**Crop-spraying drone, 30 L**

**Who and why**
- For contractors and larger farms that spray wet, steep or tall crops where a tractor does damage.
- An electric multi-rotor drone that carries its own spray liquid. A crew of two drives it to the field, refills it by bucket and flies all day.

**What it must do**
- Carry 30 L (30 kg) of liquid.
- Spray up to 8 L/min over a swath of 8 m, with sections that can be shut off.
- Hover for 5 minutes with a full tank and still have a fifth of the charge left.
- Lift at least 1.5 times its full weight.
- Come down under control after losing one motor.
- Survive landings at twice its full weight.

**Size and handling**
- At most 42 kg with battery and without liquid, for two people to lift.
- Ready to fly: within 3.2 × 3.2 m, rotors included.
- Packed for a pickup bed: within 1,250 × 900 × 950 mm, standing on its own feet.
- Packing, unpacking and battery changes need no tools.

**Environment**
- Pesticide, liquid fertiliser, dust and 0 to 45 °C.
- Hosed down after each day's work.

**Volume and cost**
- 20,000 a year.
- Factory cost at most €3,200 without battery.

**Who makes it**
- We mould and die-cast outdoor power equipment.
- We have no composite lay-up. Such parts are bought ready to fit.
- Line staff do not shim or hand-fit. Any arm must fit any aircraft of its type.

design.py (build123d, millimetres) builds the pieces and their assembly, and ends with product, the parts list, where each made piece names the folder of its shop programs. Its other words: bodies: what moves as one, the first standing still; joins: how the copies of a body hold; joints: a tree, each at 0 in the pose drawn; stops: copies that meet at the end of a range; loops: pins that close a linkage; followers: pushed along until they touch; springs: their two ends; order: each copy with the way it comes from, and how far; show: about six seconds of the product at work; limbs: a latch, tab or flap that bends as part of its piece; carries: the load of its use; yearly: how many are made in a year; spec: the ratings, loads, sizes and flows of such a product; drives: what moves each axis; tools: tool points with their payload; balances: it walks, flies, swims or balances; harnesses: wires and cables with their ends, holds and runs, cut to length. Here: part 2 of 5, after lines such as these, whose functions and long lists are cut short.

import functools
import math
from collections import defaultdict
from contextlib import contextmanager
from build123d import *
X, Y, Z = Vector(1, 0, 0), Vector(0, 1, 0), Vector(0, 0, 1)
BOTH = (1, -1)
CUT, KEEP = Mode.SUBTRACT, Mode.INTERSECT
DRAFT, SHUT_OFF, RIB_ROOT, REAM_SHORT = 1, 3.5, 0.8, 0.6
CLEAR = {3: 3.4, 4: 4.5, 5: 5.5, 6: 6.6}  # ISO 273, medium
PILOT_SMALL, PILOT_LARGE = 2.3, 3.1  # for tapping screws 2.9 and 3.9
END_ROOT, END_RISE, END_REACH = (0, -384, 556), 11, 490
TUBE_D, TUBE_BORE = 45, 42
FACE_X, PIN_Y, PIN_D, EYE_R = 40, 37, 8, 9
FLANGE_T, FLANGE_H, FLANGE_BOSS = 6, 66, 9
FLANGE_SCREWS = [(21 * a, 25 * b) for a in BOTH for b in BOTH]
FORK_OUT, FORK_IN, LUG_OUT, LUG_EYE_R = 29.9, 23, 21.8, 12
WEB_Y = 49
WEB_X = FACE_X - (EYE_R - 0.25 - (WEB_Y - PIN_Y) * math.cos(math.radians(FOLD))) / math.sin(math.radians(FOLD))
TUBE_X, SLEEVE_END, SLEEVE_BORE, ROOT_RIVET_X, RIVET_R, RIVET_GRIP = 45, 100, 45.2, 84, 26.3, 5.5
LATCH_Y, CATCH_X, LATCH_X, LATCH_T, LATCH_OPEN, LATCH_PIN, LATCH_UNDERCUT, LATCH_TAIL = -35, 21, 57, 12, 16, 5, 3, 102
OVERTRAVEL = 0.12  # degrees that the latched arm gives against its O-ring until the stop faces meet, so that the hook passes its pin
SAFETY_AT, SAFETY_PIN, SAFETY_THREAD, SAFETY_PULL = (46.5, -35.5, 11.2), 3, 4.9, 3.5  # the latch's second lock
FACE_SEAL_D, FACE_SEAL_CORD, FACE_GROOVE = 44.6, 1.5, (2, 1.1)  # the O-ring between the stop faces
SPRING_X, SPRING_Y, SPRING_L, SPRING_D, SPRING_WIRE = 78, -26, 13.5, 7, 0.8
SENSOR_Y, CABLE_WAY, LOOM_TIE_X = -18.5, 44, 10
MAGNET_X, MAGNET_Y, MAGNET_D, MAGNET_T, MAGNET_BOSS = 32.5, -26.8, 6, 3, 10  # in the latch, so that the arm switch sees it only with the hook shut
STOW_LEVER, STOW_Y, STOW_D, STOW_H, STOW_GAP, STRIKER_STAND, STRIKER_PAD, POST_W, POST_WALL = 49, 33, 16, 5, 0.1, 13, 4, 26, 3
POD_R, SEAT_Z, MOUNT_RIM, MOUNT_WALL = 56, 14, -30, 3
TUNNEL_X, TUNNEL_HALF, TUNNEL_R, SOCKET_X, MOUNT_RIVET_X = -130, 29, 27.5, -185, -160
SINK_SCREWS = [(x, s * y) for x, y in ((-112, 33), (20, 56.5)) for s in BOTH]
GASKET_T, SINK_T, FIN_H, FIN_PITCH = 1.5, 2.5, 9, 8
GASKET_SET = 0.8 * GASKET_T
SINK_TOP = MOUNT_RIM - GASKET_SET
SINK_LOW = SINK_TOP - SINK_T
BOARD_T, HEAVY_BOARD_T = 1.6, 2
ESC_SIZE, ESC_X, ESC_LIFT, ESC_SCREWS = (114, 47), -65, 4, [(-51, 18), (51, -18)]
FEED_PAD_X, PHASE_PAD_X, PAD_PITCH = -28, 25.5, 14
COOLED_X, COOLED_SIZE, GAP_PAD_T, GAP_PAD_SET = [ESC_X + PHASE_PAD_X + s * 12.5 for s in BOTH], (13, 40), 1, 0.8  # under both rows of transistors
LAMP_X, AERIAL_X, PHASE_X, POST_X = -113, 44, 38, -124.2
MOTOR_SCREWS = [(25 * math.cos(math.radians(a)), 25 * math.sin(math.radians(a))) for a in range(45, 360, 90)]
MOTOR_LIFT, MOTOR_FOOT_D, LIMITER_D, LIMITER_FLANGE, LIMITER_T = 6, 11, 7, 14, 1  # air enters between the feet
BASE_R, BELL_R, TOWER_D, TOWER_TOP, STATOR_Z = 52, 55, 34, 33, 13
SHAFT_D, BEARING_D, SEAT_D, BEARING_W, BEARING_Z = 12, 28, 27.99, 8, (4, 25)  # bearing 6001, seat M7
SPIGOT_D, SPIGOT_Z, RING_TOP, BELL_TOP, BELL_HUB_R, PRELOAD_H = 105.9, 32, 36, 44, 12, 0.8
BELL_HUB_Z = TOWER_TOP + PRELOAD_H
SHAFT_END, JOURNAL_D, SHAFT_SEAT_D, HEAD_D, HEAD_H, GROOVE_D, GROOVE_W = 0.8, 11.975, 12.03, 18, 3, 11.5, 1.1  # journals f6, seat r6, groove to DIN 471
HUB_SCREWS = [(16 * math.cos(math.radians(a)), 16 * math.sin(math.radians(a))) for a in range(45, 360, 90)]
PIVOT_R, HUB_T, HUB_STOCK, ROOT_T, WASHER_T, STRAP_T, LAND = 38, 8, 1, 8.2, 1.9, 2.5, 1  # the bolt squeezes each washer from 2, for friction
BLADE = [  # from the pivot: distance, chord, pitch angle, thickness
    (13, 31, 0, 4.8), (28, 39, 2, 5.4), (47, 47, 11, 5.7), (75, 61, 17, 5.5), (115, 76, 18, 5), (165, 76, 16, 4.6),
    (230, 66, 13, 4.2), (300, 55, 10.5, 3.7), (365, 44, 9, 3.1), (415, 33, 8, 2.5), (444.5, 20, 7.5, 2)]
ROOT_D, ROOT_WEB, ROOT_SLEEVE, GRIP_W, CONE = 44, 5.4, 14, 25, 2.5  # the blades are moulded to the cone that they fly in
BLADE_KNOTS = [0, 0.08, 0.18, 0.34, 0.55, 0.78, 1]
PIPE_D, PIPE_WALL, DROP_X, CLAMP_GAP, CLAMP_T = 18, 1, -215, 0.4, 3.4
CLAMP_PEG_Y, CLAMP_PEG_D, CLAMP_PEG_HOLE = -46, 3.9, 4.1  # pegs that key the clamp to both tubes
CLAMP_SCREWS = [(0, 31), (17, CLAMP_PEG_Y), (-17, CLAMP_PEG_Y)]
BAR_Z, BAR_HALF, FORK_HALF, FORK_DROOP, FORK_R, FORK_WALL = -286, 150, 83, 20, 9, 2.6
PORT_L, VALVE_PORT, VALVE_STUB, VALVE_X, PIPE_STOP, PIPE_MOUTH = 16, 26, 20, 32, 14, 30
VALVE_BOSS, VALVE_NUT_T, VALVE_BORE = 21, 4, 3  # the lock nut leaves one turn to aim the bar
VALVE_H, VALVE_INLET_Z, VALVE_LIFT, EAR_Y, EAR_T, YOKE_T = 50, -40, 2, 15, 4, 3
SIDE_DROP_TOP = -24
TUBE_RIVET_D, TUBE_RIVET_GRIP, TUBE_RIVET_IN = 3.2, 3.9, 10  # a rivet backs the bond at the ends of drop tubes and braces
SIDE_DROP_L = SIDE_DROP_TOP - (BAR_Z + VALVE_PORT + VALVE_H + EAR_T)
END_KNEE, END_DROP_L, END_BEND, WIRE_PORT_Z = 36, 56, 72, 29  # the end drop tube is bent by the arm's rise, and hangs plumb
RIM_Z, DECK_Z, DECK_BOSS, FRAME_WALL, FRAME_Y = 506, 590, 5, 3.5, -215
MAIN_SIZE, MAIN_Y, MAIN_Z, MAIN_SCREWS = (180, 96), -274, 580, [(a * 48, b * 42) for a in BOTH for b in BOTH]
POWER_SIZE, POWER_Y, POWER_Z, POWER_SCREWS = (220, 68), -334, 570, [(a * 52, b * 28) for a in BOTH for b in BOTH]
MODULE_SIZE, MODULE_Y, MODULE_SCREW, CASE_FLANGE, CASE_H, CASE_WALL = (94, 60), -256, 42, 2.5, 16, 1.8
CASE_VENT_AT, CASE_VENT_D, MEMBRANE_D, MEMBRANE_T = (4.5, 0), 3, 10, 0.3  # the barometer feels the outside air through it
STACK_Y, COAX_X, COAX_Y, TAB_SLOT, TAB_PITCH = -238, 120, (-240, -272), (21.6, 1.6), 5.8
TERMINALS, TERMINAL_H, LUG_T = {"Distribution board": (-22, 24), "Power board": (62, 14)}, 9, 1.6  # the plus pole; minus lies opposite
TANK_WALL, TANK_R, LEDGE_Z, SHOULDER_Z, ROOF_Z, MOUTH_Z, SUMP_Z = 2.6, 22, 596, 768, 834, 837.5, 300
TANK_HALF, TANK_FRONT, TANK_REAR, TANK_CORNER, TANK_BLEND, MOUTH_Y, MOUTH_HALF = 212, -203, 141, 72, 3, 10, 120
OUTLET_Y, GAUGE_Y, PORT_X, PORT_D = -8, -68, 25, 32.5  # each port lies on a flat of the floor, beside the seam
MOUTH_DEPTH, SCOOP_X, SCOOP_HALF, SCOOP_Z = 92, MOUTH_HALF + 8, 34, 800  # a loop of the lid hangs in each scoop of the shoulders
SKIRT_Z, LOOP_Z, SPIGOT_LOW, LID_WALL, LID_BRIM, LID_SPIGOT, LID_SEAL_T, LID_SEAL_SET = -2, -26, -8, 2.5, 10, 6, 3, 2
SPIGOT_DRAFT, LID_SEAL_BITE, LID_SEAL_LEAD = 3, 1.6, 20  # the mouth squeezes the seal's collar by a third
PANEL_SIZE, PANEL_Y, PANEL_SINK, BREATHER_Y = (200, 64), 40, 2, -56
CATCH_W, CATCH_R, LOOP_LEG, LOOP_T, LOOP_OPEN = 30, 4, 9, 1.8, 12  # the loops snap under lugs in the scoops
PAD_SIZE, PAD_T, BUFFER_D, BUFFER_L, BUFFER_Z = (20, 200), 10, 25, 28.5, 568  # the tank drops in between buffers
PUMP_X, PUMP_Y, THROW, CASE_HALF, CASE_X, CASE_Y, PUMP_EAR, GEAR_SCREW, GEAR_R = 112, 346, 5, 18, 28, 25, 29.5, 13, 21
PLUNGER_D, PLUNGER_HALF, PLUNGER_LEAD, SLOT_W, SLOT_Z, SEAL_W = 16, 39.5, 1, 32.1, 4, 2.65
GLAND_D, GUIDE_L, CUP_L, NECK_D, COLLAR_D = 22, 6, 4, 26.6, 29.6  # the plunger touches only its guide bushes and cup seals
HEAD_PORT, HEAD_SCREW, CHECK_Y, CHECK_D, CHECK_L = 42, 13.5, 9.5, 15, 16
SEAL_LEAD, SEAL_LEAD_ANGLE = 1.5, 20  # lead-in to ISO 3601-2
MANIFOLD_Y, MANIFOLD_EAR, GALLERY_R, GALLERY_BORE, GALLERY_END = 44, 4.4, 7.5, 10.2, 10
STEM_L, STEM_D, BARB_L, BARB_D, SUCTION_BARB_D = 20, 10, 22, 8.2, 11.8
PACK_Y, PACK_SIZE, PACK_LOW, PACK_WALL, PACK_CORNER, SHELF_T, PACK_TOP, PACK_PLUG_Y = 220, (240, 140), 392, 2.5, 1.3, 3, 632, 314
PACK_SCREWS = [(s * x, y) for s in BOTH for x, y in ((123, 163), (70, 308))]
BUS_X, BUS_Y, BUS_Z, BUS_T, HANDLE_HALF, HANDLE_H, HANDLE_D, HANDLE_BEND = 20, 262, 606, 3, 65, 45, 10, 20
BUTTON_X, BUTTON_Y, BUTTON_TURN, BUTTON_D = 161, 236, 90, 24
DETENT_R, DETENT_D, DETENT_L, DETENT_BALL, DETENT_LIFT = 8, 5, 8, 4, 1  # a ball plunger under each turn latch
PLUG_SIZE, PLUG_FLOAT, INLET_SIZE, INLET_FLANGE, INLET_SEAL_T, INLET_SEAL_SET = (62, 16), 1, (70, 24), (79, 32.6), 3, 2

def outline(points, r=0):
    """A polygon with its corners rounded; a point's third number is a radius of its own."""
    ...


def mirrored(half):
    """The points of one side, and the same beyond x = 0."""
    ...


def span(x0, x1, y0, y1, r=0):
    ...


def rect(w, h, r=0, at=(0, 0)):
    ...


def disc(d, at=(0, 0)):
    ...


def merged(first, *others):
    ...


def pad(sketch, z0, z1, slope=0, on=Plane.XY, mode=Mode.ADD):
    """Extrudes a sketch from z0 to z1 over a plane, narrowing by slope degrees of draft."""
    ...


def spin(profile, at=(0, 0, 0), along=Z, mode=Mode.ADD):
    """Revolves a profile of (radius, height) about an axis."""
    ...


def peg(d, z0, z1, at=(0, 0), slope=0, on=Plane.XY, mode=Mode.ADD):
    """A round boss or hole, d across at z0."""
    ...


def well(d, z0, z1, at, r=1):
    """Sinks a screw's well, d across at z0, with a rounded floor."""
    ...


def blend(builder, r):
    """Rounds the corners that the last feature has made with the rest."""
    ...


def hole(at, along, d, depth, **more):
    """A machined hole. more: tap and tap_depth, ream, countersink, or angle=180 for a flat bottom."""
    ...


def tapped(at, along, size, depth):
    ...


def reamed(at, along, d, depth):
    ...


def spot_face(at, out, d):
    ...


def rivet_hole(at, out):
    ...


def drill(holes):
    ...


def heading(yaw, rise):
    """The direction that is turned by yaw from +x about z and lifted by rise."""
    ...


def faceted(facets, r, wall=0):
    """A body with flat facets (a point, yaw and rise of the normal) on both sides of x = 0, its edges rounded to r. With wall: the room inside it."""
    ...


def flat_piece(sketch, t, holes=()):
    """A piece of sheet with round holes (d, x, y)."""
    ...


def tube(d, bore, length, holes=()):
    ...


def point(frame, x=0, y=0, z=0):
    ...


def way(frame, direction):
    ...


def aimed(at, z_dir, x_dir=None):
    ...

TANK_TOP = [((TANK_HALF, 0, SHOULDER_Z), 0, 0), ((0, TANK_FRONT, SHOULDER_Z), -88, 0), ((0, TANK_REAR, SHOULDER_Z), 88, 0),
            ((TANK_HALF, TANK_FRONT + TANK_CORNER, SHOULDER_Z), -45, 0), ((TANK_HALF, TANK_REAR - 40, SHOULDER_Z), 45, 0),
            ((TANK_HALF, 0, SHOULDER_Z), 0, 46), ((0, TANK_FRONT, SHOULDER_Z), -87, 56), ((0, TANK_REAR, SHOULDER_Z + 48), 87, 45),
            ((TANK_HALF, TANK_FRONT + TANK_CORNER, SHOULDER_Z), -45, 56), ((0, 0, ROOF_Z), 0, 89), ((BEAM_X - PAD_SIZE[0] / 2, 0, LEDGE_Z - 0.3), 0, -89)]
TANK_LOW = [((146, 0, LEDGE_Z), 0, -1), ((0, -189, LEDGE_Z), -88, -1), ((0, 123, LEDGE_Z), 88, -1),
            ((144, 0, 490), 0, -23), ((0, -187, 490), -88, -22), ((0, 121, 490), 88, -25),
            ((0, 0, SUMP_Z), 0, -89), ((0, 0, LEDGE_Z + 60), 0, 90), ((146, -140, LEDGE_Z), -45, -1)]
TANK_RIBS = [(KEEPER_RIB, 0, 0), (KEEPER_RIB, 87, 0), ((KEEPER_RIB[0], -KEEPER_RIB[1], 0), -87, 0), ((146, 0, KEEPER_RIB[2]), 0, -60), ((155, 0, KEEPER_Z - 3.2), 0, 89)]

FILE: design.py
SCOOP = [((SCOOP_HALF, 0, 0), -5, 0), ((0, 0, 0), -90, 0), ((0, 0, 0), 90, -85), ((0, 120, 0), 90, 0), ((0, 0, 80), 0, 90)]  # it opens along y
CATCH_LUG = [((CATCH_W / 2 - 2, 0, 0), 5, 0), ((0, -10, 0), -90, 0), ((0, 0, 0), 90, -89), ((0, 0, 11.5), 90, 44), ((0, 0, 16), 0, 90)]  # a loop rides down its ramp
OUTLET_AT, GAUGE_AT = (Pos(0, y, SUMP_Z) * Rot(0, -s * DRAFT, 0) * Pos(s * PORT_X, 0) for s, y in zip(BOTH, (OUTLET_Y, GAUGE_Y)))
TANK_HOLES = [hole(at.position, way(at, Z), PORT_D, 6, angle=180) for at in (OUTLET_AT, GAUGE_AT)]
CATCH_Z, LID_TOP, LID_SEAL_LOW = LOOP_Z + LID_WALL, LID_SEAL_SET + LID_WALL, SPIGOT_LOW + LID_SEAL_T - LID_SEAL_SET
LOOP_X, LOOP_HALF = MOUTH_HALF + LID_BRIM, CATCH_W / 2 + LOOP_LEG


def mouth(grow=0):
    """The outside of the low rim round the tank's mouth."""
    crown, corner = (0, MOUTH_DEPTH + grow, 400 + grow), (MOUTH_HALF + grow, MOUTH_DEPTH - 4 + grow, 26 + grow)
    return outline(mirrored([crown, corner, *((x, -y, r) for x, y, r in (corner, crown))]))


def tank_skin(wall=0, top=MOUTH_Z):
    with BuildPart() as skin:
        add(faceted(TANK_TOP, TANK_R, wall))
        add(faceted(TANK_LOW, TANK_R, wall))
        blend(skin, TANK_BLEND + wall)
        add(faceted(TANK_RIBS, 6, wall))
        blend(skin, TANK_BLEND + wall)
        pad(Pos(0, MOUTH_Y) * mouth(-wall), SHOULDER_Z, top)
        blend(skin, TANK_BLEND + wall)
        for scoop in (Pos(s * SCOOP_X, MOUTH_Y) * Rot(0, 0, -90 * s) for s in BOTH):
            add(Pos(0, 0, SCOOP_Z) * scoop * faceted(SCOOP, 8, -wall), mode=CUT)
            blend(skin, 4.8 - wall)
            add(Pos(0, 0, MOUTH_Z + CATCH_Z) * scoop * faceted(CATCH_LUG, CATCH_R + wall / 5, wall))  # the wall is thicker in its nose
            blend(skin, 1 + wall)
    return skin.part


def make_tank():
    with BuildPart() as tank:
        add(tank_skin())
        add(tank_skin(TANK_WALL, MOUTH_Z + 1), mode=CUT)
        drill(TANK_HOLES)
    return tank.part


def lid_seal_room():
    with BuildPart() as room:
        pad(mouth(-LID_SPIGOT - 0.4), LID_SEAL_T, LID_SEAL_LOW, SPIGOT_DRAFT)
    return room.part


def make_lid_seal():
    """Soft closed-cell foam, stretched round the lid's spigot. Its flange lies on the rim, and its tapered collar seals inside the mouth."""
    with BuildPart() as seal:
        pad(mouth(4), 0, LID_SEAL_T)
        pad(mouth(LID_SEAL_BITE - TANK_WALL), 0, LID_SEAL_LOW, LID_SEAL_LEAD)
        add(lid_seal_room(), mode=CUT)
    return seal.part


def lid_panels(wall=0):
    """Two sunk panels stiffen the lid, and leave a bar across its middle."""
    for s in BOTH:
        pad(rect(*(v + 1.5 * wall for v in PANEL_SIZE), 16, (0, s * PANEL_Y)), LID_TOP - wall, LID_TOP - wall - PANEL_SINK, 55, mode=CUT)


def lid_room():
    with BuildPart() as room:
        pad(mouth(LID_BRIM), LOOP_Z, LID_SEAL_SET, SHUT_OFF)
        fillet(room.edges().group_by(Axis.Z)[-1], 1.5)
        pad(mouth(LID_BRIM + 1.2), LOOP_Z, LOOP_Z + 1.5, 45)  # the loops' lead-in
        for s in BOTH:  # only the loops reach below the skirt
            pad(span(-200, 200, s * (LOOP_HALF + 0.5), s * 200), LOOP_Z, SKIRT_Z, SHUT_OFF)
        pad(mouth(-LID_SPIGOT), LID_SEAL_SET, SPIGOT_LOW, SPIGOT_DRAFT, mode=CUT)  # the spigot
        pad(mouth(-LID_SPIGOT - 1.7), SPIGOT_LOW, LID_SEAL_SET, DRAFT)
        lid_panels(LID_WALL)
        for x in (-70, -24, 24, 70):  # ribs
            pad(rect(1.5, 2 * (MOUTH_DEPTH - abs(x) / 30 - LID_SPIGOT - 1), at=(x, 0)), LID_SEAL_SET, SPIGOT_LOW + 1, DRAFT, mode=CUT)
    return room.part


def make_tank_lid():
    """It lies nearly flush on the tank's roof."""
    with BuildPart() as lid:
        pad(mouth(LID_BRIM + LOOP_T), LOOP_Z, LID_TOP, SHUT_OFF)
        fillet(lid.edges().group_by(Axis.Z)[-1], 4)
        lid_panels()
        pad(rect(2 * LOOP_X + 20, 2 * LOOP_HALF - 1.4, 5), LOOP_Z, CATCH_Z, SHUT_OFF)  # a finger tab on each loop
        add(lid_room(), mode=CUT)
        for s in BOTH:  # each loop: its window, and the slits that free it
            across = s * (LOOP_X - 2.2), s * (LOOP_X + 20)
            pad(span(*across, -CATCH_W / 2, CATCH_W / 2), CATCH_Z, LID_TOP, -DRAFT, mode=CUT)
            for t in BOTH:
                pad(span(*across, t * (LOOP_HALF - 0.5), t * (LOOP_HALF + 2.5)), LOOP_Z, LID_TOP, -DRAFT, mode=CUT)
        peg(12, SPIGOT_LOW, LID_TOP, (0, BREATHER_Y), mode=CUT)
    return lid.part


def make_tank_buffer():
    return flat_piece(disc(BUFFER_D), BUFFER_L)


def make_tank_pad():
    return flat_piece(rect(*PAD_SIZE, 5), PAD_T)


# ---------------------------------------------------------------- hinge
def latch_ears(x0, x1):
    for s in BOTH:
        pad(span(LATCH_Y - 6.5, -18, s * (LATCH_T / 2 + 0.2), s * (LATCH_T / 2 + 5.4)), x0, x1, DRAFT, Plane.YZ)


BASE_HOLES = [*(spot_face((FACE_X, PIN_Y, s * FORK_OUT), Z * s, 20) for s in BOTH),
              reamed((FACE_X, PIN_Y, FORK_OUT), -Z, PIN_D, 2 * FORK_OUT + 2), reamed((CATCH_X, LATCH_Y, LATCH_T), -Z, LATCH_PIN, 2 * LATCH_T + 2)]


def make_hinge_base(raw=False):
    with BuildPart() as base:
        pad(span(20, 54, -31.2, 31.2), 0, 52, DRAFT, Plane.YZ)  # the fork
        side = outline([(0, 26.5), (FACE_X, PIN_Y - EYE_R), (FACE_X, PIN_Y + EYE_R), (WEB_X, WEB_Y + 1), (0, WEB_Y + 1.6)])
        pad(merged(side, disc(2 * EYE_R, (FACE_X, PIN_Y))), -40, 40, mode=KEEP)
        pad(span(10, 60, -FORK_IN - 0.25, FORK_IN + 0.25), 52, -1, DRAFT, Plane.YZ, CUT)
        pad(span(WEB_Y - 4, WEB_Y + 0.5, -26, 26), 0, WEB_X, DRAFT, Plane.YZ)  # the web, which stops the folded arm
        pad(outline([(-43, -FLANGE_H / 2, 14), (52, -FLANGE_H / 2, 3), (52, FLANGE_H / 2, 3), (-43, FLANGE_H / 2, 14)]), 0, FLANGE_T, 2, Plane.YZ)
        peg(51.4, 0, FACE_X, slope=DRAFT, on=Plane.YZ)
        latch_ears(1, CATCH_X + 6.5)
        peg(43.6, FACE_X, 0, slope=1.5, on=Plane.YZ, mode=CUT)
        peg(10.4, 0, FACE_X, (SENSOR_Y, 0), DRAFT, Plane.YZ)  # the arm switch lies in this rib
        peg(6.2, FACE_X, 0, (SENSOR_Y, 0), 0.8, Plane.YZ, CUT)
        pad(Pos(FACE_X, PIN_Y) * Rot(0, 0, -OVERTRAVEL) * span(0, 1, -2 * PIN_Y, -EYE_R - 2), -FORK_OUT, FORK_OUT, mode=CUT)  # the stop face
        pad(span(-10.4, -7.4, -22, 22), 0, LOOM_TIE_X + 3, 2, Plane.YZ)  # the loom is tied to this bar
        for at in FLANGE_SCREWS:  # bosses locate it in the tub's wall, and seat on the anchor
            peg(FLANGE_BOSS - 0.1, 0, -FRAME_WALL, at, DRAFT, Plane.YZ)
            peg(CLEAR[5] + 0.5, FLANGE_T, -FRAME_WALL, at, 2, Plane.YZ, CUT)
        if not raw:
            drill(BASE_HOLES)
    return base.part


STOW_SEAT = aimed(Vector(FACE_X, STOW_Y) + heading(-DRAFT, 0) * STOW_LEVER, heading(90 - DRAFT, 0))
SAFETY_SEATS = [aimed((*SAFETY_AT[:2], s * SAFETY_AT[2]), Z * s, X) for s in BOTH]  # the right arms use one ear, the left arms the other
ROOT_BORES = [*(spot_face((FACE_X, PIN_Y, s * LUG_OUT), Z * s, 20) for s in BOTH), *(spot_face(seat.position, way(seat, Z), 10) for seat in SAFETY_SEATS),
              reamed((FACE_X, PIN_Y, LUG_OUT), -Z, 10, 2 * LUG_OUT + 2), reamed((LATCH_X, LATCH_Y, LATCH_T), -Z, LATCH_PIN, 2 * LATCH_T + 2)]
ROOT_HOLES = [spot_face((SPRING_X, SPRING_Y, 0), -Y, SPRING_D + 0.2), *(hole((ROOT_RIVET_X, 0, s * RIVET_R), Z * -s, 4.1, 6) for s in BOTH),
              *(tapped(seat.position, way(seat, -Z), 6, 7) for seat in SAFETY_SEATS), tapped(STOW_SEAT.position, way(STOW_SEAT, -Z), 4, 6.2)]


def face_groove(mode):
    r, (wide, deep) = FACE_SEAL_D / 2, FACE_GROOVE
    spin([(r - 0.05, 0), (r + 0.05, deep), (r + wide - 0.05, deep), (r + wide + 0.05, 0)], X * FACE_X, X, mode)


def make_arm_root(raw=False):
    with BuildPart() as root:
        for s in BOTH:  # the lugs
            for end in (SLEEVE_END, FACE_X - LUG_EYE_R - 1):
                pad(span(8, 50, s * (LUG_OUT - 6.3), s * (LUG_OUT + 0.5)), FACE_X, end, DRAFT, Plane.YZ)
        side = outline([(FACE_X, 10), (92, 11), (92, 14), (58, PIN_Y + EYE_R - 0.3), (FACE_X, PIN_Y + EYE_R)])
        pad(merged(side, disc(2 * LUG_EYE_R, (FACE_X, PIN_Y))), -40, 40, mode=KEEP)
        peg(54, FACE_X, SLEEVE_END, slope=DRAFT, on=Plane.YZ)
        latch_ears(FACE_X, LATCH_X + 6.5)
        pad(span(-28.3, -20, -LATCH_T / 2 - 2, LATCH_T / 2 + 2, 1), FACE_X, SPRING_X + 7, DRAFT, Plane.YZ)  # the spring's seat
        pad(span(20, STOW_Y, -4.4, 4.4, 1), FACE_X, SLEEVE_END - 3, DRAFT, Plane.YZ)  # the pot magnet's rib
        peg(41, TUBE_X + 1, FACE_X, slope=3, on=Plane.YZ, mode=CUT)
        face_groove(CUT)
        if raw:
            peg(SLEEVE_BORE - 0.6, SLEEVE_END, TUBE_X, slope=1.2, on=Plane.YZ, mode=CUT)
        else:
            r = SLEEVE_BORE / 2
            spin([(0, TUBE_X), (r, TUBE_X), (r, SLEEVE_END - 0.6), (r + 0.6, SLEEVE_END), (0, SLEEVE_END)], along=X, mode=CUT)
            drill(ROOT_BORES + ROOT_HOLES)
    return root.part


MAGNET_DEPTH = MAGNET_T + 0.1
LATCH_HOLES = [hole((LATCH_X, LATCH_Y, LATCH_T / 2), -Z, LATCH_PIN + 0.1, LATCH_T + 2), hole((*SAFETY_AT[:2], LATCH_T / 2), -Z, SAFETY_PIN + 0.3, LATCH_T + 2),
               spot_face((SPRING_X, SPRING_Y - SPRING_L, 0), Y, SPRING_D + 0.2), hole((MAGNET_X, MAGNET_Y, 0), -Y, MAGNET_D + 0.2, MAGNET_DEPTH, angle=180)]
HOOK, HOOK_R = Pos(CATCH_X, LATCH_Y) * Rot(0, 0, -LATCH_UNDERCUT), 3  # the catch pin's place; the hook's flank lies along y


def make_latch(raw=False):
    """A hook with a ramp on its nose; the thumb presses its tail, which ends with the sleeve. Its flank is undercut, so that a load draws the pin into the throat, where the
    O-ring between the stop faces keeps it tight. While the arm is folded, the heel ahead of the pivot keeps the spring in its seats."""
    r = LATCH_PIN / 2
    tip, throat, back = LATCH_Y + 4.2, LATCH_Y - HOOK_R, -46
    boss = [(MAGNET_X + s * MAGNET_BOSS / 2, MAGNET_Y, 1.5) for s in BOTH]
    side = outline([(20, throat, 2), (19.3, tip, 1), (16.3, tip), (8.5, -39.5), (10, -43.5, 3), (17, back, 5), (60, back, 20), (LATCH_TAIL, -42.5),
                    (LATCH_TAIL, -38), (66, -38), (61, -29.8, 3), (39, -29.3), *boss, (27, throat, 3)], 2)
    with BuildPart() as latch:
        for s in BOTH:
            pad(side, 0, s * LATCH_T / 2, 5)
        if not raw:
            pad(HOOK * span(-r, 2 * HOOK_R - r, -HOOK_R, 12, HOOK_R - 0.01), -LATCH_T, LATCH_T, mode=CUT)
            drill(LATCH_HOLES)
    return latch.part


def make_latch_spring():
    return tube(SPRING_D, SPRING_D - 2 * SPRING_WIRE, SPRING_L)


def arm_tube(arm):
    """Roll-wrapped carbon tube, as its maker cuts and drills it."""
    holes = [hole(point(frame, x, 0, s * TUBE_D / 2), way(frame, Z * -s), 4.1, 4)
             for frame, x in ((Rot(arm.roll, 0, 0), ROOT_RIVET_X), (Rot(90, 0, 0), arm.reach + MOUNT_RIVET_X)) for s in BOTH]
    if arm.sx:
        drop = X * (arm.reach + DROP_X)
        holes += [hole(drop - along * TUBE_D / 2, along, d, 4) for along, d in ((Z, 10), (Y, CLAMP_PEG_HOLE), (-Y, CLAMP_PEG_HOLE))]
    with BuildPart() as stock:
        peg(TUBE_D, TUBE_X, arm.reach + TUNNEL_X, on=Plane.YZ)
        chamfer(stock.edges().filter_by(GeomType.CIRCLE), 0.4)
        peg(TUBE_BORE, 0, arm.reach, on=Plane.YZ, mode=CUT)
        drill(holes)
    return stock.part


# ---------------------------------------------------------------- motor mount
MOUNT_HOLES = [hole((MOUNT_RIVET_X, s * RIVET_R, 0), Y * -s, 4.1, 6) for s in BOTH]


def mount_skin(wall=0):
    """A round pod under the motor, and a tunnel for the speed controller."""
    r, half = TUNNEL_R - wall, TUNNEL_HALF - wall
    with BuildPart() as skin:
        with BuildSketch(Plane.YZ):
            with BuildLine():
                Polyline((r, 1), (half, MOUNT_RIM), (-half, MOUNT_RIM), (-r, 1))
                ThreePointArc((-r, 1), (0, r), (r, 1))
            make_face()
        extrude(amount=-TUNNEL_X + 5, dir=-X)
        side = [(TUNNEL_X + 0.9 * wall, MOUNT_RIM - 1), (-36, MOUNT_RIM - 1), (-36, -3 - 1.3 * wall), (-74, 31 - 1.3 * wall), (TUNNEL_X + 1.2 * wall, 31)]
        pad(outline(side), -40, 40, on=Plane.XZ, mode=KEEP)
        if wall:
            fillet(skin.faces().sort_by(Axis.X)[0].edges().sort_by(Axis.Z)[1:], wall / 2)
        spin([(0, MOUNT_RIM), (POD_R - wall, MOUNT_RIM), (POD_R - 1.2 - wall, SEAT_Z - wall, 4 - wall), (0, SEAT_Z - wall)])
        if wall:
            fillet(skin.edges().filter_by(GeomType.ELLIPSE).filter_by_position(Axis.X, -80, 0), wall / 3)
            for s in BOTH:  # ribs under the motor's seat
                pad(rect(2.2, 98, 0.9, (s * 9, 0)), SEAT_Z, 2, DRAFT, mode=CUT)
                blend(skin, RIB_ROOT)
    return skin.part


def make_motor_mount(raw=False):
    with BuildPart() as mount:
        add(mount_skin())
        peg(53, TUNNEL_X + 1, SOCKET_X, slope=DRAFT / 2, on=Plane.YZ)
        blend(mount, RIB_ROOT)
        for at in SINK_SCREWS:
            peg(10, MOUNT_RIM, MOUNT_RIM + 10, at, DRAFT)
            peg(PILOT_SMALL, MOUNT_RIM, MOUNT_RIM + 10, at, mode=CUT)
        add(mount_skin(MOUNT_WALL), mode=CUT)
        r = TUBE_D / 2
        spin([(0, SOCKET_X), (r + 1.1, SOCKET_X), (r + 0.55, SOCKET_X + 0.6), (r + 0.05, TUNNEL_X, 0.4), (20, TUNNEL_X), (19.8, TUNNEL_X + 5), (0, TUNNEL_X + 5)], along=X, mode=CUT)
        for d, at in ((16, (PHASE_X, 0)), *((LIMITER_D, at) for at in MOTOR_SCREWS)):
            peg(d, SEAT_Z, SEAT_Z - MOUNT_WALL, at, mode=CUT)
        if not raw:
            drill(MOUNT_HOLES)
    return mount.part


def mount_rim(inset=0):
    shapes = [disc(2 * (POD_R - inset)), span(TUNNEL_X + inset, 0, inset - TUNNEL_HALF, TUNNEL_HALF - inset, 2)]
    return merged(*shapes, *(disc(11, at) for at in SINK_SCREWS if not inset))


def make_mount_gasket():
    return flat_piece(mount_rim() - mount_rim(4), GASKET_T, [(CLEAR[3], *at) for at in SINK_SCREWS])


SINK_HOLES = [*(tapped((ESC_X + x, y, SINK_TOP + ESC_LIFT), -Z, 3, 7.5) for x, y in ESC_SCREWS),
              *(tapped((0, s * EAR_Y, SINK_LOW), Z, 3, 6.5) for s in BOTH), *(tapped((x, 0, SINK_LOW), Z, 6, 9) for x in (0, AERIAL_X))]


def make_heat_sink(raw=False):
    with BuildPart() as sink:
        pad(mount_rim(), SINK_TOP, SINK_LOW)
        for k in range(-3, 4):
            pad(span(-102, -28, k * FIN_PITCH - 1.1, k * FIN_PITCH + 1.1), SINK_LOW + 1, SINK_LOW - FIN_H, 2)
        for x, y in ESC_SCREWS:
            peg(7, SINK_TOP, SINK_TOP + ESC_LIFT, (ESC_X + x, y), 3)
            peg(7, SINK_LOW, SINK_LOW - 5.5, (ESC_X + x, y), 2)
        for x in COOLED_X:  # the wires' solder joints lie between these pedestals
            pad(rect(*(v + 0.5 for v in COOLED_SIZE), 2, (x, 0)), SINK_TOP, SINK_TOP + ESC_LIFT - GAP_PAD_SET, 3)
        for s in BOTH:
            peg(7, SINK_TOP, SINK_TOP + 8.5, (0, s * EAR_Y), 2)
        pad(rect(3.2, 7, at=(POST_X, -8.8)), SINK_TOP, 4, DRAFT)  # the loom is tied to this post
        for x in (0, AERIAL_X):  # ports for the valve wires and the aerial
            peg(11, SINK_TOP, SINK_TOP + 4, (x, 0), 3)
            peg(4.4, SINK_LOW, SINK_TOP + 4, (x, 0), 3, mode=CUT)
        for d, at in ((12, (LAMP_X, 0)), *((CLEAR[3], at) for at in SINK_SCREWS)):
            peg(d, SINK_LOW, SINK_TOP, at, mode=CUT)
        if not raw:
            drill(SINK_HOLES)
    return sink.part


def make_lamp_lens():
    with BuildPart() as lens:
        spin([(9, 0), (11, 0), (10.4, -10, 6), (0, -10), (0, -8), (8.5, -8, 4)])
    return lens.part


def make_thermal_pad():
    return flat_piece(rect(*COOLED_SIZE, 2), GAP_PAD_T)  # the board squeezes it


def rubber_bush(bore, d, length):
    with BuildPart() as bush:
        spin([(bore / 2, -1.5), (d / 2 + 2, -1.5), (d / 2 + 2, 0), (d / 2, 0), (d / 2, length - 0.4), (d / 2 - 0.4, length), (bore / 2, length)])
    return bush.part


def make_phase_seal():
    """Seals the stator's sleeve in the motor's seat"""
    return rubber_bush(11.6, 16.5, MOUNT_WALL)


def make_wire_bush():
    """Lines the port of the valve wires"""
    return rubber_bush(4, 6.3, SINK_T + 4)


# ---------------------------------------------------------------- motor and propeller
MOTOR_BASE_HOLES = [tapped((x, y, -MOTOR_LIFT), Z, 4, 12) for x, y in MOTOR_SCREWS]
BELL_HOLES = [tapped((x, y, BELL_TOP), -Z, 4, 8) for x, y in HUB_SCREWS]


def make_motor_base(raw=False):
    seat, tower, low, high = SEAT_D / 2, TOWER_D / 2, BEARING_Z[0] + BEARING_W, BEARING_Z[1]
    sole = -MOTOR_LIFT - 0.6 * raw
    dish = [(BASE_R, 0), (BASE_R - 0.3, 8), (BASE_R - 2.3, 8), (BASE_R - 2.6, 2.5, 1), (19.3, 2.5, 1)]
    if raw:
        turned = [(19, STATOR_Z), (18.9, STATOR_Z + 0.4), (tower + 0.8, STATOR_Z + 0.4), (tower + 0.3, TOWER_TOP), (seat - 0.3, TOWER_TOP), (seat - 0.7, high + 0.4),
                  (12.42, high + 0.4), (12.4, high), (12, low), (11.98, low - 0.4), (seat - 0.8, low - 0.4), (seat - 0.3, 0)]
    else:
        turned = [(19, STATOR_Z), (tower, STATOR_Z), (tower, TOWER_TOP - 0.5), (tower - 0.5, TOWER_TOP), (seat + 0.5, TOWER_TOP), (seat, TOWER_TOP - 0.5),
                  (seat, high), (12.4, high), (12, low), (seat, low), (seat, 0.5), (seat + 0.5, 0)]
    with BuildPart() as base:
        spin(dish + turned)
        for at in MOTOR_SCREWS:
            peg(8, 2, 4.5, at, 2)
            peg(MOTOR_FOOT_D, 0, sole, at, 2)
            peg(3, sole, 0.5, at, 2, mode=CUT)
        for spot in PolarLocations(PHASE_X, 6).locations:  # for air and the phase leads
            peg(16.3, 2.5, 0, tuple(spot.position)[:2], 3, mode=CUT)
        if not raw:
            drill(MOTOR_BASE_HOLES)
    return base.part


def make_motor_bell(raw=False):
    bore, spigot = SHAFT_D / 2, SPIGOT_D / 2
    under = [(50.4, SPIGOT_Z), (50, BELL_TOP - 2.5, 1), (21, BELL_TOP - 2.5, 1), (20.7, BELL_TOP - 6), (BELL_HUB_R + 0.2, BELL_TOP - 6), (BELL_HUB_R, BELL_HUB_Z)]
    if raw:
        hub = [(BELL_HUB_R - 0.05, BELL_HUB_Z - 0.4), (bore - 0.3, BELL_HUB_Z - 0.4), (bore - 0.8, BELL_TOP)]
        rim = [(BELL_R - 0.2, RING_TOP), (spigot + 0.5, RING_TOP), (spigot + 0.3, SPIGOT_Z)]
    else:
        hub = [(bore, BELL_HUB_Z), (bore, BELL_TOP)]
        rim = [(BELL_R - 0.2, RING_TOP), (spigot, RING_TOP), (spigot, SPIGOT_Z + 0.5), (spigot - 0.5, SPIGOT_Z)]
    with BuildPart() as bell:
        spin([*under, *hub, (BELL_R, BELL_TOP), *rim])
        for k in range(10):  # the spokes fan the windings
            pad(Rot(0, 0, 36 * k) * outline([(28, -4.5), (46, -9), (46, 9), (28, 4.5)], 3), BELL_TOP - 2.5, BELL_TOP, 3, mode=CUT)
        if not raw:
            drill(BELL_HOLES)
    return bell.part


def make_motor_shaft():
    r, clip, top, head = JOURNAL_D / 2, BEARING_Z[0], BELL_TOP + HEAD_H, HEAD_D / 2 - 0.03
    with BuildPart() as shaft:
        spin([(0, SHAFT_END), (r - 0.5, SHAFT_END), (r, SHAFT_END + 0.5), (r, TOWER_TOP), (SHAFT_SEAT_D / 2, TOWER_TOP + 0.5),
              (SHAFT_SEAT_D / 2, BELL_TOP), (head, BELL_TOP), (head, top - 0.4), (head - 0.4, top), (0, top)])
        spin([(GROOVE_D / 2, clip - GROOVE_W), (r + 1, clip - GROOVE_W), (r + 1, clip), (GROOVE_D / 2, clip)], mode=CUT)
    return shaft.part


def make_blade_hub(raw=False):
    half, stock = GRIP_W / 2, HUB_STOCK * raw
    edge = outline(mirrored([(13, 22, 9), (23, half, 9), (PIVOT_R + half, half, 12), (PIVOT_R + half, -half, 12), (23, -half, 9), (13, -22, 9)]))
    with BuildPart() as hub:
        pad(edge, HUB_T / 2, HUB_T + stock, 5)
        pad(edge, HUB_T / 2, -stock, 5)
        if not raw:
            Hole(HEAD_D / 2)
            with Locations(*HUB_SCREWS):
                Hole(CLEAR[4] / 2)
            with GridLocations(2 * PIVOT_R, 0, 2, 1):
                Hole(3)  # M6
    return hub.part


def make_blade_strap():
    return flat_piece(rect(2 * PIVOT_R + GRIP_W, GRIP_W, 12), STRAP_T, [(6.2, s * PIVOT_R, 0) for s in BOTH])


def aerofoil(station, hand):
    """Points of the upper and the lower side of one section, from the leading edge back."""
    x, chord, angle, thick = station
    cos, sin = math.cos(math.radians(angle)), math.sin(math.radians(angle))
    lead, level = min(chord / 2, 6 + 0.27 * chord), ROOT_T / 2 + max(0, x - ROOT_D / 2) * math.tan(math.radians(CONE))
    sides = []
    for s in BOTH:
        points = []
        for f, full in ((0, 0), (0.06, 0.5), (0.16, 0.85), (0.33, 1), (0.55, 0.85), (0.78, 0.48), (1, 0)):
            ahead, camber = lead - f * chord, 0.008 * angle * chord * f * (1 - f)
            points.append(Vector(x, hand * ahead * cos, level + ahead * sin + camber + s * (LAND + (thick - LAND) * full) / 2))
        sides.append(points)
    return sides


def blade(hand):
    sections = []
    for station in BLADE:
        upper, lower = aerofoil(station, hand)
        curves = [Edge.make_spline(side, parameters=BLADE_KNOTS) for side in (upper, lower)]
        sections.append(Face(Wire([curves[0], Edge.make_line(upper[-1], lower[-1]), curves[1], Edge.make_line(lower[0], upper[0])])))
    with BuildPart() as wing:
        loft(sections)
        eye = [(0, ROOT_T / 2), (GRIP_W / 2 - 1.2, ROOT_T / 2), (GRIP_W / 2 - 1, ROOT_WEB / 2, 0.6), (ROOT_D / 2, ROOT_WEB / 2)]
        spin([*eye, *((r, -z, *blend) for r, z, *blend in eye[::-1])], Z * ROOT_T / 2)
        peg(ROOT_SLEEVE + 0.2, 0, ROOT_T, mode=CUT)
        split(bisect_by=Plane.YZ.offset(0.5 - ROOT_D / 2))  # a flat for the gate
    return wing.part


def make_blade_ccw():
    return blade(1)


def make_blade_cw():
    return blade(-1)


# ---------------------------------------------------------------- nozzle bars
def clamp_room():
    with BuildPart() as room:
        peg(TUBE_D, -30, 30, on=Plane.YZ)
        peg(PIPE_D, 0, 70, on=Plane.XZ)
        peg(CLAMP_PEG_D, TUBE_D / 2 + 1, TUBE_BORE / 2, slope=DRAFT, mode=CUT)
        peg(CLAMP_PEG_D, PIPE_D / 2 + 1, PIPE_D / 2 - 1.5 * PIPE_WALL, (0, CLAMP_PEG_Y), DRAFT, mode=CUT)
    return room.part


def make_drop_clamp():
    """One of two like halves, which screws draw onto the arm tube and the drop tube. y is up."""
    edge = outline(mirrored([(13, 37, 8), (13, -30, 4), (23, -38, 4), (23, -58, 5)]))
    with BuildPart() as half:
        peg(TUBE_D + 6, -30, 30, on=Plane.YZ)
        peg(PIPE_D + 6, 0, 70, on=Plane.XZ)
        pad(rect(80, 140), CLAMP_GAP, CLAMP_T)
        pad(edge, CLAMP_GAP, 30, DRAFT, mode=KEEP)
        add(clamp_room(), mode=CUT)
        for at in CLAMP_SCREWS:
            peg(CLEAR[3], 0, CLAMP_T, at, mode=CUT)
    return half.part


DROP_FOOT_HOLE, SOCKET_RIVET = rivet_hole((PIPE_D / 2, 0, TUBE_RIVET_IN), X), aimed((PIPE_D / 2 + 2.6, 0, EAR_T + TUBE_RIVET_IN), X)
DROP_SOCKET_HOLES = [rivet_hole(SOCKET_RIVET.position, X)]

SIDE_DROP_HOLES = [hole((0, PIPE_D / 2, SIDE_DROP_L - SIDE_DROP_TOP + CLAMP_PEG_Y), -Y, CLAMP_PEG_HOLE, PIPE_D + 2), DROP_FOOT_HOLE]
END_DROP_PATH = [Vector(), Z * END_DROP_L, Z * END_DROP_L + heading(0, 90 + END_RISE) * END_KNEE]
END_DROP_HOLES = [hole((PIPE_D / 2, 0, WIRE_PORT_Z), -X, 7, PIPE_D + 2), DROP_FOOT_HOLE,  # the valves' wires leave by the first
                  rivet_hole(END_DROP_PATH[2] - heading(0, 90 + END_RISE) * TUBE_RIVET_IN - heading(0, END_RISE) * PIPE_D / 2, -heading(0, END_RISE))]


def pipe(length, holes=()):
    return tube(PIPE_D, PIPE_D - 2 * PIPE_WALL, length, holes)


def make_side_drop_tube():
    return pipe(SIDE_DROP_L, SIDE_DROP_HOLES)


def make_end_drop_tube():
    with BuildPart() as drop:
        with BuildLine():
            FilletPolyline(END_DROP_PATH, radius=END_BEND)
        with BuildSketch():
            Circle(PIPE_D / 2)
            Circle(PIPE_D / 2 - PIPE_WALL, mode=CUT)
        sweep()
        drill(END_DROP_HOLES)
    return drop.part


def make_nozzle_bar():
    """Bonded with epoxy, which seals it too: 5 bar shear each lap with 0.15 MPa."""
    return pipe(BAR_HALF - 2 * PIPE_STOP)


def make_drop_socket(raw=False):
    r = PIPE_D / 2
    with BuildPart() as socket:
        pad(rect(25, 2 * EAR_Y + 10, 9), 0, EAR_T, 2)
        peg(PIPE_D + 5.4, 1, 22, slope=DRAFT / 2)
        spin([(0, 0), (5, 0), (5.1, EAR_T), (r + 0.05, EAR_T), (r + 0.22, 21.5), (r + 0.7, 22), (0, 22)], mode=CUT)
        for s in BOTH:
            peg(CLEAR[3], 0, EAR_T, (0, s * EAR_Y), mode=CUT)
        if not raw:
            drill(DROP_SOCKET_HOLES)
    return socket.part


YOKE_HOLES = [tapped((0, s * EAR_Y, YOKE_T), -Z, 3, YOKE_T + 1.5) for s in BOTH]


def make_valve_yoke(raw=False):
    holes = [(d, s * VALVE_X + x, 0) for s in BOTH for d, x in ((13, 0), (CLEAR[3], EAR_Y), (CLEAR[3], -EAR_Y))]
    with BuildPart() as yoke:
        add(flat_piece(outline(mirrored([(12, 22), (VALVE_X + 23, 11), (VALVE_X + 23, -11), (12, -22)]), 6), YOKE_T, holes))
        if not raw:
            drill(YOKE_HOLES)
    return yoke.part


NOZZLE_HOLES, VALVE_HOLES = [tapped((0, 0, PORT_L), -Z, 10, 9)], [tapped((0, 0, VALVE_BOSS), -Z, 10, VALVE_BOSS - 1.5)]  # M10 x 1
TEE = [heading(0, 0), heading(180, 0)]


def pipe_fitting(branches, port, holes=()):
    """A tapped port along z, and a socket for a bar on each branch."""
    r = PIPE_D / 2
    with BuildPart() as fitting:
        spin([(0, -8.6), (7.8, -8.1, 2), (7.8, port), (0, port)])
        for along in branches:
            spin([(0, 2), (6.2, 2), (6.2, PIPE_STOP - 5), (r + 2.6, PIPE_STOP - 1.5), (r + 2.6, PIPE_MOUTH), (0, PIPE_MOUTH)], along=along)
        for along in branches:
            spin([(0, 0), (3, 0), (3.2, PIPE_STOP - 3), (6, PIPE_STOP), (r + 0.05, PIPE_STOP), (r + 0.2, PIPE_MOUTH - 0.5), (r + 0.7, PIPE_MOUTH), (0, PIPE_MOUTH)],
                 along=along, mode=CUT)
        peg(8.6, port, -5.4, slope=DRAFT / 2, mode=CUT)
        drill(holes)
    return fitting.part


def make_bar_tee():
    return pipe_fitting(TEE, VALVE_BOSS, VALVE_HOLES)


def make_bar_elbow():
    return pipe_fitting(TEE[:1], PORT_L, NOZZLE_HOLES)


FORK_DROP = FORK_HALF * math.tan(math.radians(FORK_DROOP))
FORK_HOLES = [tapped((s * FORK_HALF, 0, -FORK_DROP - PORT_L), Z, 10, 8) for s in BOTH]


def fork_skin(wall=0):
    r = FORK_R - wall
    with BuildPart() as skin:
        for s in BOTH:
            tip = Vector(s * FORK_HALF, 0, -FORK_DROP)
            extrude(Plane.YZ * disc(2 * r), tip.length, tip.normalized())
            cap = outline([(0, 0), (0, r), (s * (11.5 - wall), r, 3.5 - wall), (s * (12 - wall), 0)])
            revolve(Pos(tip) * cap, Axis(tip, X))
    return skin.part


def under_fork():
    """All that lies below the fork's seam."""
    with BuildPart() as room:
        pad(outline(mirrored([(0, 0), (FORK_HALF, -FORK_DROP), (200, -FORK_DROP), (200, -200)])), -99, 99, on=Plane.XZ)
    return room.part


def fork_shell(ports, along, length, side, holes):
    """One of two shells, which are welded into a duct."""
    with BuildPart() as shell:
        add(fork_skin())
        for at in ports:
            spin([(0, 1), (7.6, 1), (7.3, length), (0, length)], at, along)
            spin([(0, 0), (4.1, 0), (4.35, length), (0, length)], at, along, CUT)
        add(fork_skin(FORK_WALL), mode=CUT)
        add(under_fork(), mode=side)
        drill(holes)
    return shell.part


def make_fork_top(raw=False):
    return fork_shell([(0, 0, 0)], Z, VALVE_BOSS, CUT, [] if raw else VALVE_HOLES)


def make_fork_bottom(raw=False):
    return fork_shell([(s * FORK_HALF, 0, -FORK_DROP) for s in BOTH], -Z, PORT_L, KEEP, [] if raw else FORK_HOLES)


def manifold_rooms(spread, barb_d):
    end, r = spread + GALLERY_END, 0.65 * barb_d / 2
    with BuildPart() as gallery:
        spin([(0, -spread - 5), (4.1, -spread - 5), (GALLERY_BORE / 2, end), (0, end)], along=X)
    with BuildPart() as bore:
        spin([(0, 0), (r - 0.25, 0), (r, BARB_L), (0, BARB_L)], along=Y)
    return [gallery.part, bore.part]


def manifold(spread, stem, bore, barb_d, ears=False):
    """Joins two ports (its stems, along z) to one hose (its barb, along y). A welded cap shuts the end that the core leaves by."""
    r, end = barb_d / 2, spread + GALLERY_END
    with BuildPart() as body:
        spin([(0, -spread - 8.5), (2, -spread - 8.5), (GALLERY_R, -spread - 8, 1.5), (GALLERY_R, end), (0, end)], along=X)
        spin([(0, 0), (r, 0), (r, BARB_L - 9), (r + 0.6, BARB_L - 8), (r + 0.6, BARB_L - 6), (r - 0.3, BARB_L), (0, BARB_L)], along=Y)
        for s in BOTH:
            spin([(0, 0), *stem, (0, stem[-1][1])], (s * spread, 0, 0))
            for t in BOTH * ears:
                pad(rect(10, 2 * HEAD_SCREW + 8.6, 4.5, (s * spread, 0)), 0, t * MANIFOLD_EAR / 2, 2)
            for t in BOTH * ears:
                peg(CLEAR[4], -MANIFOLD_EAR, MANIFOLD_EAR, (s * spread, t * HEAD_SCREW), mode=CUT)
            peg(bore, stem[-1][1], 0, (s * spread, 0), DRAFT / 2, mode=CUT)
        add(manifold_rooms(spread, barb_d), mode=CUT)
    return body.part


STEM_TIP = MANIFOLD_Y - CHECK_Y - CHECK_L - 0.2
PUMP_STEM = [(7.58, 0), (7.38, STEM_TIP - SEAL_W), (6.02, STEM_TIP - SEAL_W), (5.98, STEM_TIP)]  # the step carries an O-ring 12 x 1.9


def make_fork_manifold():
    r = STEM_D / 2 + 0.04
    return manifold(VALVE_X, [(r + 0.16, 0), (r, STEM_L - 8), (r, STEM_L - 0.5), (r - 0.5, STEM_L)], 5.6, BARB_D)


def make_suction_manifold():
    return manifold(HEAD_PORT, PUMP_STEM, 8.2, SUCTION_BARB_D, True)


def make_delivery_manifold():
    return manifold(HEAD_PORT, PUMP_STEM, 8.2, BARB_D, True)


def make_manifold_cap():
    with BuildPart() as cap:
        peg(2 * GALLERY_R, 0, 2, slope=2)
        peg(GALLERY_BORE - 0.1, 0, -1.5, slope=3)
    return cap.part


# ---------------------------------------------------------------- pump
HEAD_START, HEAD_END, HEAD_BORE = CASE_X - 5.7, HEAD_PORT + 6, PLUNGER_D + 1.2
GLAND_END = HEAD_START + GUIDE_L + CUP_L + REAM_SHORT


def pump_room():
    with BuildPart() as room:
        pad(rect(2 * CASE_X - 6, 2 * CASE_Y - 6, 1.5), 0, CASE_HALF - 3, DRAFT / 2)
        peg(NECK_D, -CASE_X - 1, CASE_X + 1, on=Plane.YZ)
        for s in BOTH:  # these lips keep the guide bushes in the heads
            pad(span(s * (HEAD_START - 2.6), s * (HEAD_START - 0.1), -7, 7), CASE_HALF, PLUNGER_D / 2 + 0.6, DRAFT / 2, mode=CUT)
    return room.part


def make_pump_case():
    """One of two like halves, which hold the heads between their collars."""
    with BuildPart() as half:
        pad(rect(2 * CASE_X, 2 * CASE_Y, 4), 0, CASE_HALF, DRAFT / 2)
        for s in BOTH:
            pad(rect(10, 12, 4.5, (0, s * (PUMP_EAR - 1))), 0, CASE_HALF, DRAFT / 2)
            peg(CLEAR[4], CASE_HALF, 0, (0, s * PUMP_EAR), DRAFT / 2, mode=CUT)
            peg(CLEAR[3], CASE_HALF, 10, (s * GEAR_SCREW, 0), mode=CUT)
            for t in BOTH:  # a leak drains beside the motor
                peg(4, CASE_HALF, 10, (s * (CASE_X - 7), t * (CASE_Y - 7)), mode=CUT)
        peg(12.1, CASE_HALF, 10, mode=CUT)  # centres the motor
        add(pump_room(), mode=CUT)
    return half.part


HEAD_MOUTH, HEAD_BOSS = MANIFOLD_Y - 11, MANIFOLD_Y - MANIFOLD_EAR / 2
HEAD_HOLES = [hole((HEAD_START, 0, 0), X, GLAND_D - 0.25, GLAND_END - HEAD_START, angle=180, ream=GLAND_D),
              *(hole((HEAD_PORT, 0, s * HEAD_MOUTH), Z * -s, 14.75, HEAD_MOUTH - CHECK_Y, angle=180, ream=CHECK_D) for s in BOTH)]


def seal_lead(d, mouth, along, mode):
    """The moulded cone by which a seal enters a reamed bore"""
    flare = SEAL_LEAD * math.tan(math.radians(SEAL_LEAD_ANGLE))
    spin([(0, 0), (d / 2 + flare, 0), (d / 2 - flare, 2 * SEAL_LEAD), (0, 2 * SEAL_LEAD)], mouth, along, mode)


def head_chamber(mode):
    peg(GLAND_D - 0.5, HEAD_START, GLAND_END - 0.3, slope=DRAFT / 2, on=Plane.YZ, mode=mode)
    peg(HEAD_BORE, HEAD_START, HEAD_END, slope=DRAFT / 2, on=Plane.YZ, mode=mode)
    seal_lead(GLAND_D, (HEAD_START, 0, 0), X, mode)


def make_pump_head(raw=False):
    """The cylinder lies along x, its two ports along z."""
    neck, collar = NECK_D / 2, COLLAR_D / 2
    with BuildPart() as head:
        spin([(0, HEAD_START), (collar, HEAD_START), (collar, CASE_X - 3.3), (neck, CASE_X - 3.15), (neck, CASE_X), (collar, CASE_X + 0.15), (collar, CASE_X + 2.3),
              (14, CASE_X + 2.6), (14, GLAND_END + 1), (12, GLAND_END + 3), (12, HEAD_END + 2.8, 1), (2.5, HEAD_END + 4.7), (0, HEAD_END + 4.8)], along=X)
        for s in BOTH:
            peg(CHECK_D + 6, 0, s * HEAD_MOUTH, (HEAD_PORT, 0), 0.7)
            for t in BOTH:  # two tie bolts clamp both manifolds on these sleeves
                peg(8.8, 0, s * HEAD_BOSS, (HEAD_PORT, t * HEAD_SCREW), DRAFT / 2)
        for s in BOTH:
            for t in BOTH:
                peg(5, s * HEAD_BOSS, 0, (HEAD_PORT, t * HEAD_SCREW), DRAFT / 2, mode=CUT)
            spin([(0, 0), (5.4, 0), (5.52, CHECK_Y + 0.3), (6.9, CHECK_Y + 0.3), (7.2, HEAD_MOUTH), (0, HEAD_MOUTH)], (HEAD_PORT, 0, 0), Z * s, CUT)
            seal_lead(CHECK_D, (HEAD_PORT, 0, s * HEAD_MOUTH), Z * -s, CUT)
        head_chamber(CUT)
        if not raw:
            drill(HEAD_HOLES)
    return head.part


def make_plunger():
    """Double-ended; the eccentric's bearing runs in its notch."""
    r = PLUNGER_D / 2
    half = [(0, PLUNGER_HALF), (r - PLUNGER_LEAD, PLUNGER_HALF), (r, PLUNGER_HALF - PLUNGER_LEAD)]
    with BuildPart() as plunger:
        spin([*half, *((radius, -x) for radius, x in half[::-1])], along=X)
        pad(rect(SLOT_W, 30), SLOT_Z, -10, mode=CUT)
    return plunger.part


ECCENTRIC_LOW, ECCENTRIC_HALF, ECCENTRIC_D, ECCENTRIC_FLANGE = -7, 3.5, 20.01, 23


def flatted(d):
    """The section of the gear motor's shaft."""
    return disc(d) & span(-d, d, 0.5 - d / 2, d)


def make_eccentric():
    with BuildPart() as eccentric:
        peg(ECCENTRIC_FLANGE, ECCENTRIC_LOW, -ECCENTRIC_HALF, (0, THROW))
        peg(ECCENTRIC_D, -ECCENTRIC_HALF, ECCENTRIC_HALF, (0, THROW))  # for bearing 6804
        pad(flatted(5.98), -10, 10, mode=CUT)
    return eccentric.part


# ---------------------------------------------------------------- battery
SHELF_Z = DECK_Z + SHELF_T


def pack_head(inset=0):
    return outline(mirrored([(137 - inset, 147 + inset), (137 - inset, 298 - 0.6 * inset), (58 - 0.2 * inset, 335 - inset)]), 10 - inset)


def pack_room():
    w, h = PACK_SIZE
    with BuildPart() as room:
        pad(rect(w - 2 * PACK_WALL, h - 2 * PACK_WALL, 10, (0, PACK_Y)), SHELF_Z, PACK_LOW + PACK_WALL, DRAFT)
        fillet(room.edges().group_by(Axis.Z)[0], PACK_CORNER)
    return room.part


def make_battery_case():
    with BuildPart() as case:
        pad(rect(*PACK_SIZE, 12.5, (0, PACK_Y)), SHELF_Z, PACK_LOW, DRAFT)
        fillet(case.edges().group_by(Axis.Z)[0], PACK_CORNER + PACK_WALL)
        pad(merged(pack_head(), rect(296, 40, 4, (0, BUTTON_Y))), DECK_Z, SHELF_Z)  # the shelf, with a ledge under each turn latch
        blend(case, PACK_WALL / 2)
        add(pack_room(), mode=CUT)
        pad(rect(*(v + 0.2 for v in PLUG_SIZE), 2, (0, PACK_PLUG_Y)), DECK_Z, SHELF_Z, mode=CUT)
        for at in PACK_SCREWS:
            peg(6.4, SHELF_Z, SHELF_Z + 9, at, DRAFT)
            peg(PILOT_SMALL, SHELF_Z + 9, DECK_Z + 1.2, at, mode=CUT)
    return case.part


def pack_lid_room():
    with BuildPart() as room:
        pad(pack_head(PACK_WALL), SHELF_Z, PACK_TOP - PACK_WALL, 2)
        fillet(room.edges().group_by(Axis.Z)[-1], PACK_CORNER)
        for at in PACK_SCREWS:
            well(14, PACK_TOP, SHELF_Z + 9, at, 2.5)
            blend(room, PACK_CORNER)
        for s in BOTH:  # ribs carry the handle's pull to the walls
            pad(rect(280, 2, at=(0, PACK_Y + s * 9)), PACK_TOP, PACK_TOP - 18, DRAFT, mode=CUT)
            blend(room, RIB_ROOT)
    return room.part


def make_battery_lid():
    with BuildPart() as lid:
        pad(pack_head(), SHELF_Z + GASKET_SET, PACK_TOP, 2)
        fillet(lid.edges().group_by(Axis.Z)[-1], PACK_CORNER + PACK_WALL)
        add(pack_lid_room(), mode=CUT)
        for at in PACK_SCREWS:
            well(9.5, PACK_TOP, SHELF_Z + 9 + PACK_WALL, at)
            peg(CLEAR[3], SHELF_Z + 9, PACK_TOP, at, mode=CUT)
        for d, at in ((16, (0, PACK_Y + 55)), *((CLEAR[5], (s * HANDLE_HALF, PACK_Y)) for s in BOTH)):
            peg(d, PACK_TOP, PACK_TOP - PACK_WALL, at, mode=CUT)
    return lid.part


def make_battery_gasket():
    """The lid squeezes it until its wells seat on the case's bosses"""
    return flat_piece(pack_head() - pack_head(5), GASKET_T)


HANDLE_PATH = [(-HANDLE_HALF, 0, 0), (-HANDLE_HALF, 0, HANDLE_H), (HANDLE_HALF, 0, HANDLE_H), (HANDLE_HALF, 0, 0)]
HANDLE_HOLES = [tapped((s * HANDLE_HALF, 0, 0), Z, 5, 14) for s in BOTH]


def make_battery_handle():
    with BuildPart() as handle:
        with BuildLine():
            FilletPolyline(HANDLE_PATH, radius=HANDLE_BEND)
        with BuildSketch(Plane(HANDLE_PATH[0])):
            Circle(HANDLE_D / 2)
        sweep()
        drill(HANDLE_HOLES)
    return handle.part


def make_bus_bar():
    length = PACK_PLUG_Y - BUS_Y
    return flat_piece(span(-10, 10, -9, length + 9, 4), BUS_T, [(CLEAR[5], 0, 0), (CLEAR[5], 0, length)])


BUTTON_T, BUTTON_GAP = 4.2, 0.2
BUTTON_LIFT = SHELF_T + BUTTON_GAP


def make_turn_latch():
    """At each end of its quarter turn, a rib meets the ball plunger's sleeve and the ball drops into a dimple."""
    wing = outline([(-22, -7, 3), (0, -10), (0, 10), (-22, 7, 3)])
    rib = (-DETENT_D / 2 - 2, -DETENT_D / 2)
    with BuildPart() as latch:
        pad(merged(wing, disc(BUTTON_D)), 0, BUTTON_T, 2)
        pad(span(-20.5, -8, -1.6, 1.6, 1.2), 1, 17, DRAFT)  # for finger and thumb
        peg(10, 0, -BUTTON_LIFT, slope=2)
        for stop in (span(*rib, 1.5, 11), span(1.5, 11, *rib)):
            pad(stop, 0, -BUTTON_LIFT, DRAFT)
        peg(5.2, -BUTTON_LIFT, BUTTON_T, mode=CUT)
        with Locations(Z * (DETENT_LIFT - DETENT_BALL / 2 - BUTTON_GAP)), PolarLocations(DETENT_R, 2, 0, 2 * BUTTON_TURN):
            Sphere(DETENT_BALL / 2, mode=CUT)
    return latch.part


# ---------------------------------------------------------------- boards, their cases, and the radar
def board(size, screws, r=3, t=BOARD_T, holes=()):
    return flat_piece(rect(*size, r), t, [*((3.2, *at) for at in screws), *holes])


MODULE_SCREWS = [(s * MODULE_SCREW, 0) for s in BOTH]


def make_speed_controller():
    return board(ESC_SIZE, ESC_SCREWS, holes=[(4.4, FEED_PAD_X, s * PAD_PITCH / 2) for s in BOTH] + [(4.4, PHASE_PAD_X, k * PAD_PITCH) for k in (-1, 0, 1)])


def terminal_pins(name):
    x, y = TERMINALS[name]
    return [(1.6, s * x + 4.4 * i, y + 4.4 * j) for s in BOTH for i in (-1, 0, 1) for j in (-1, 0, 1)]


def make_distribution_board():
    return board(MAIN_SIZE, MAIN_SCREWS, t=HEAVY_BOARD_T, holes=terminal_pins("Distribution board"))


def make_power_board():
    with BuildPart() as bare:
        add(board(POWER_SIZE, POWER_SCREWS, t=HEAVY_BOARD_T, holes=terminal_pins("Power board")))
        with BuildSketch():  # slots for the tabs of the battery's socket
            with Locations((0, -PACK_PLUG_Y - POWER_Y)), GridLocations(2 * BUS_X, TAB_PITCH, 2, 3):
                SlotOverall(*TAB_SLOT)
        extrude(amount=HEAVY_BOARD_T, mode=CUT)
    return bare.part


def make_avionics_board():
    return board(MODULE_SIZE, MODULE_SCREWS, 6)


def make_spray_board():
    return board(MODULE_SIZE, MODULE_SCREWS, 6)


def make_radio_board():
    return board(MODULE_SIZE, MODULE_SCREWS, 6)


def module_room():
    with BuildPart() as room:
        pad(rect(72, 53, 3), 0, CASE_H - CASE_WALL, 2.5)
    return room.part


def make_module_case():
    with BuildPart() as case:
        pad(rect(75.6, 56.6, 4.8), 0, CASE_H, 2.5)
        fillet(case.edges().group_by(Axis.Z)[-1], 1.5)
        pad(rect(*MODULE_SIZE, 6), 0, CASE_FLANGE, 2)
        for k in range(-3, 4):
            pad(rect(2, 46, at=(9 * k, 0)), CASE_H - 1, CASE_H + 5, 2)
        add(module_room(), mode=CUT)
        peg(CASE_VENT_D, CASE_H, CASE_H - CASE_WALL, CASE_VENT_AT, 3, mode=CUT)
        for at in MODULE_SCREWS:
            peg(CLEAR[3], 0, CASE_FLANGE, at, mode=CUT)
    return case.part


def make_module_gasket():
    return flat_piece(rect(*MODULE_SIZE, 6) - rect(72, 53, 3), GASKET_T, [(CLEAR[3], *at) for at in MODULE_SCREWS])


def make_socket_gasket():
    """Closed-cell foam, between the battery's socket and the deck."""
    return flat_piece(rect(*INLET_FLANGE, 6) - rect(*INLET_SIZE, 3), INLET_SEAL_T)
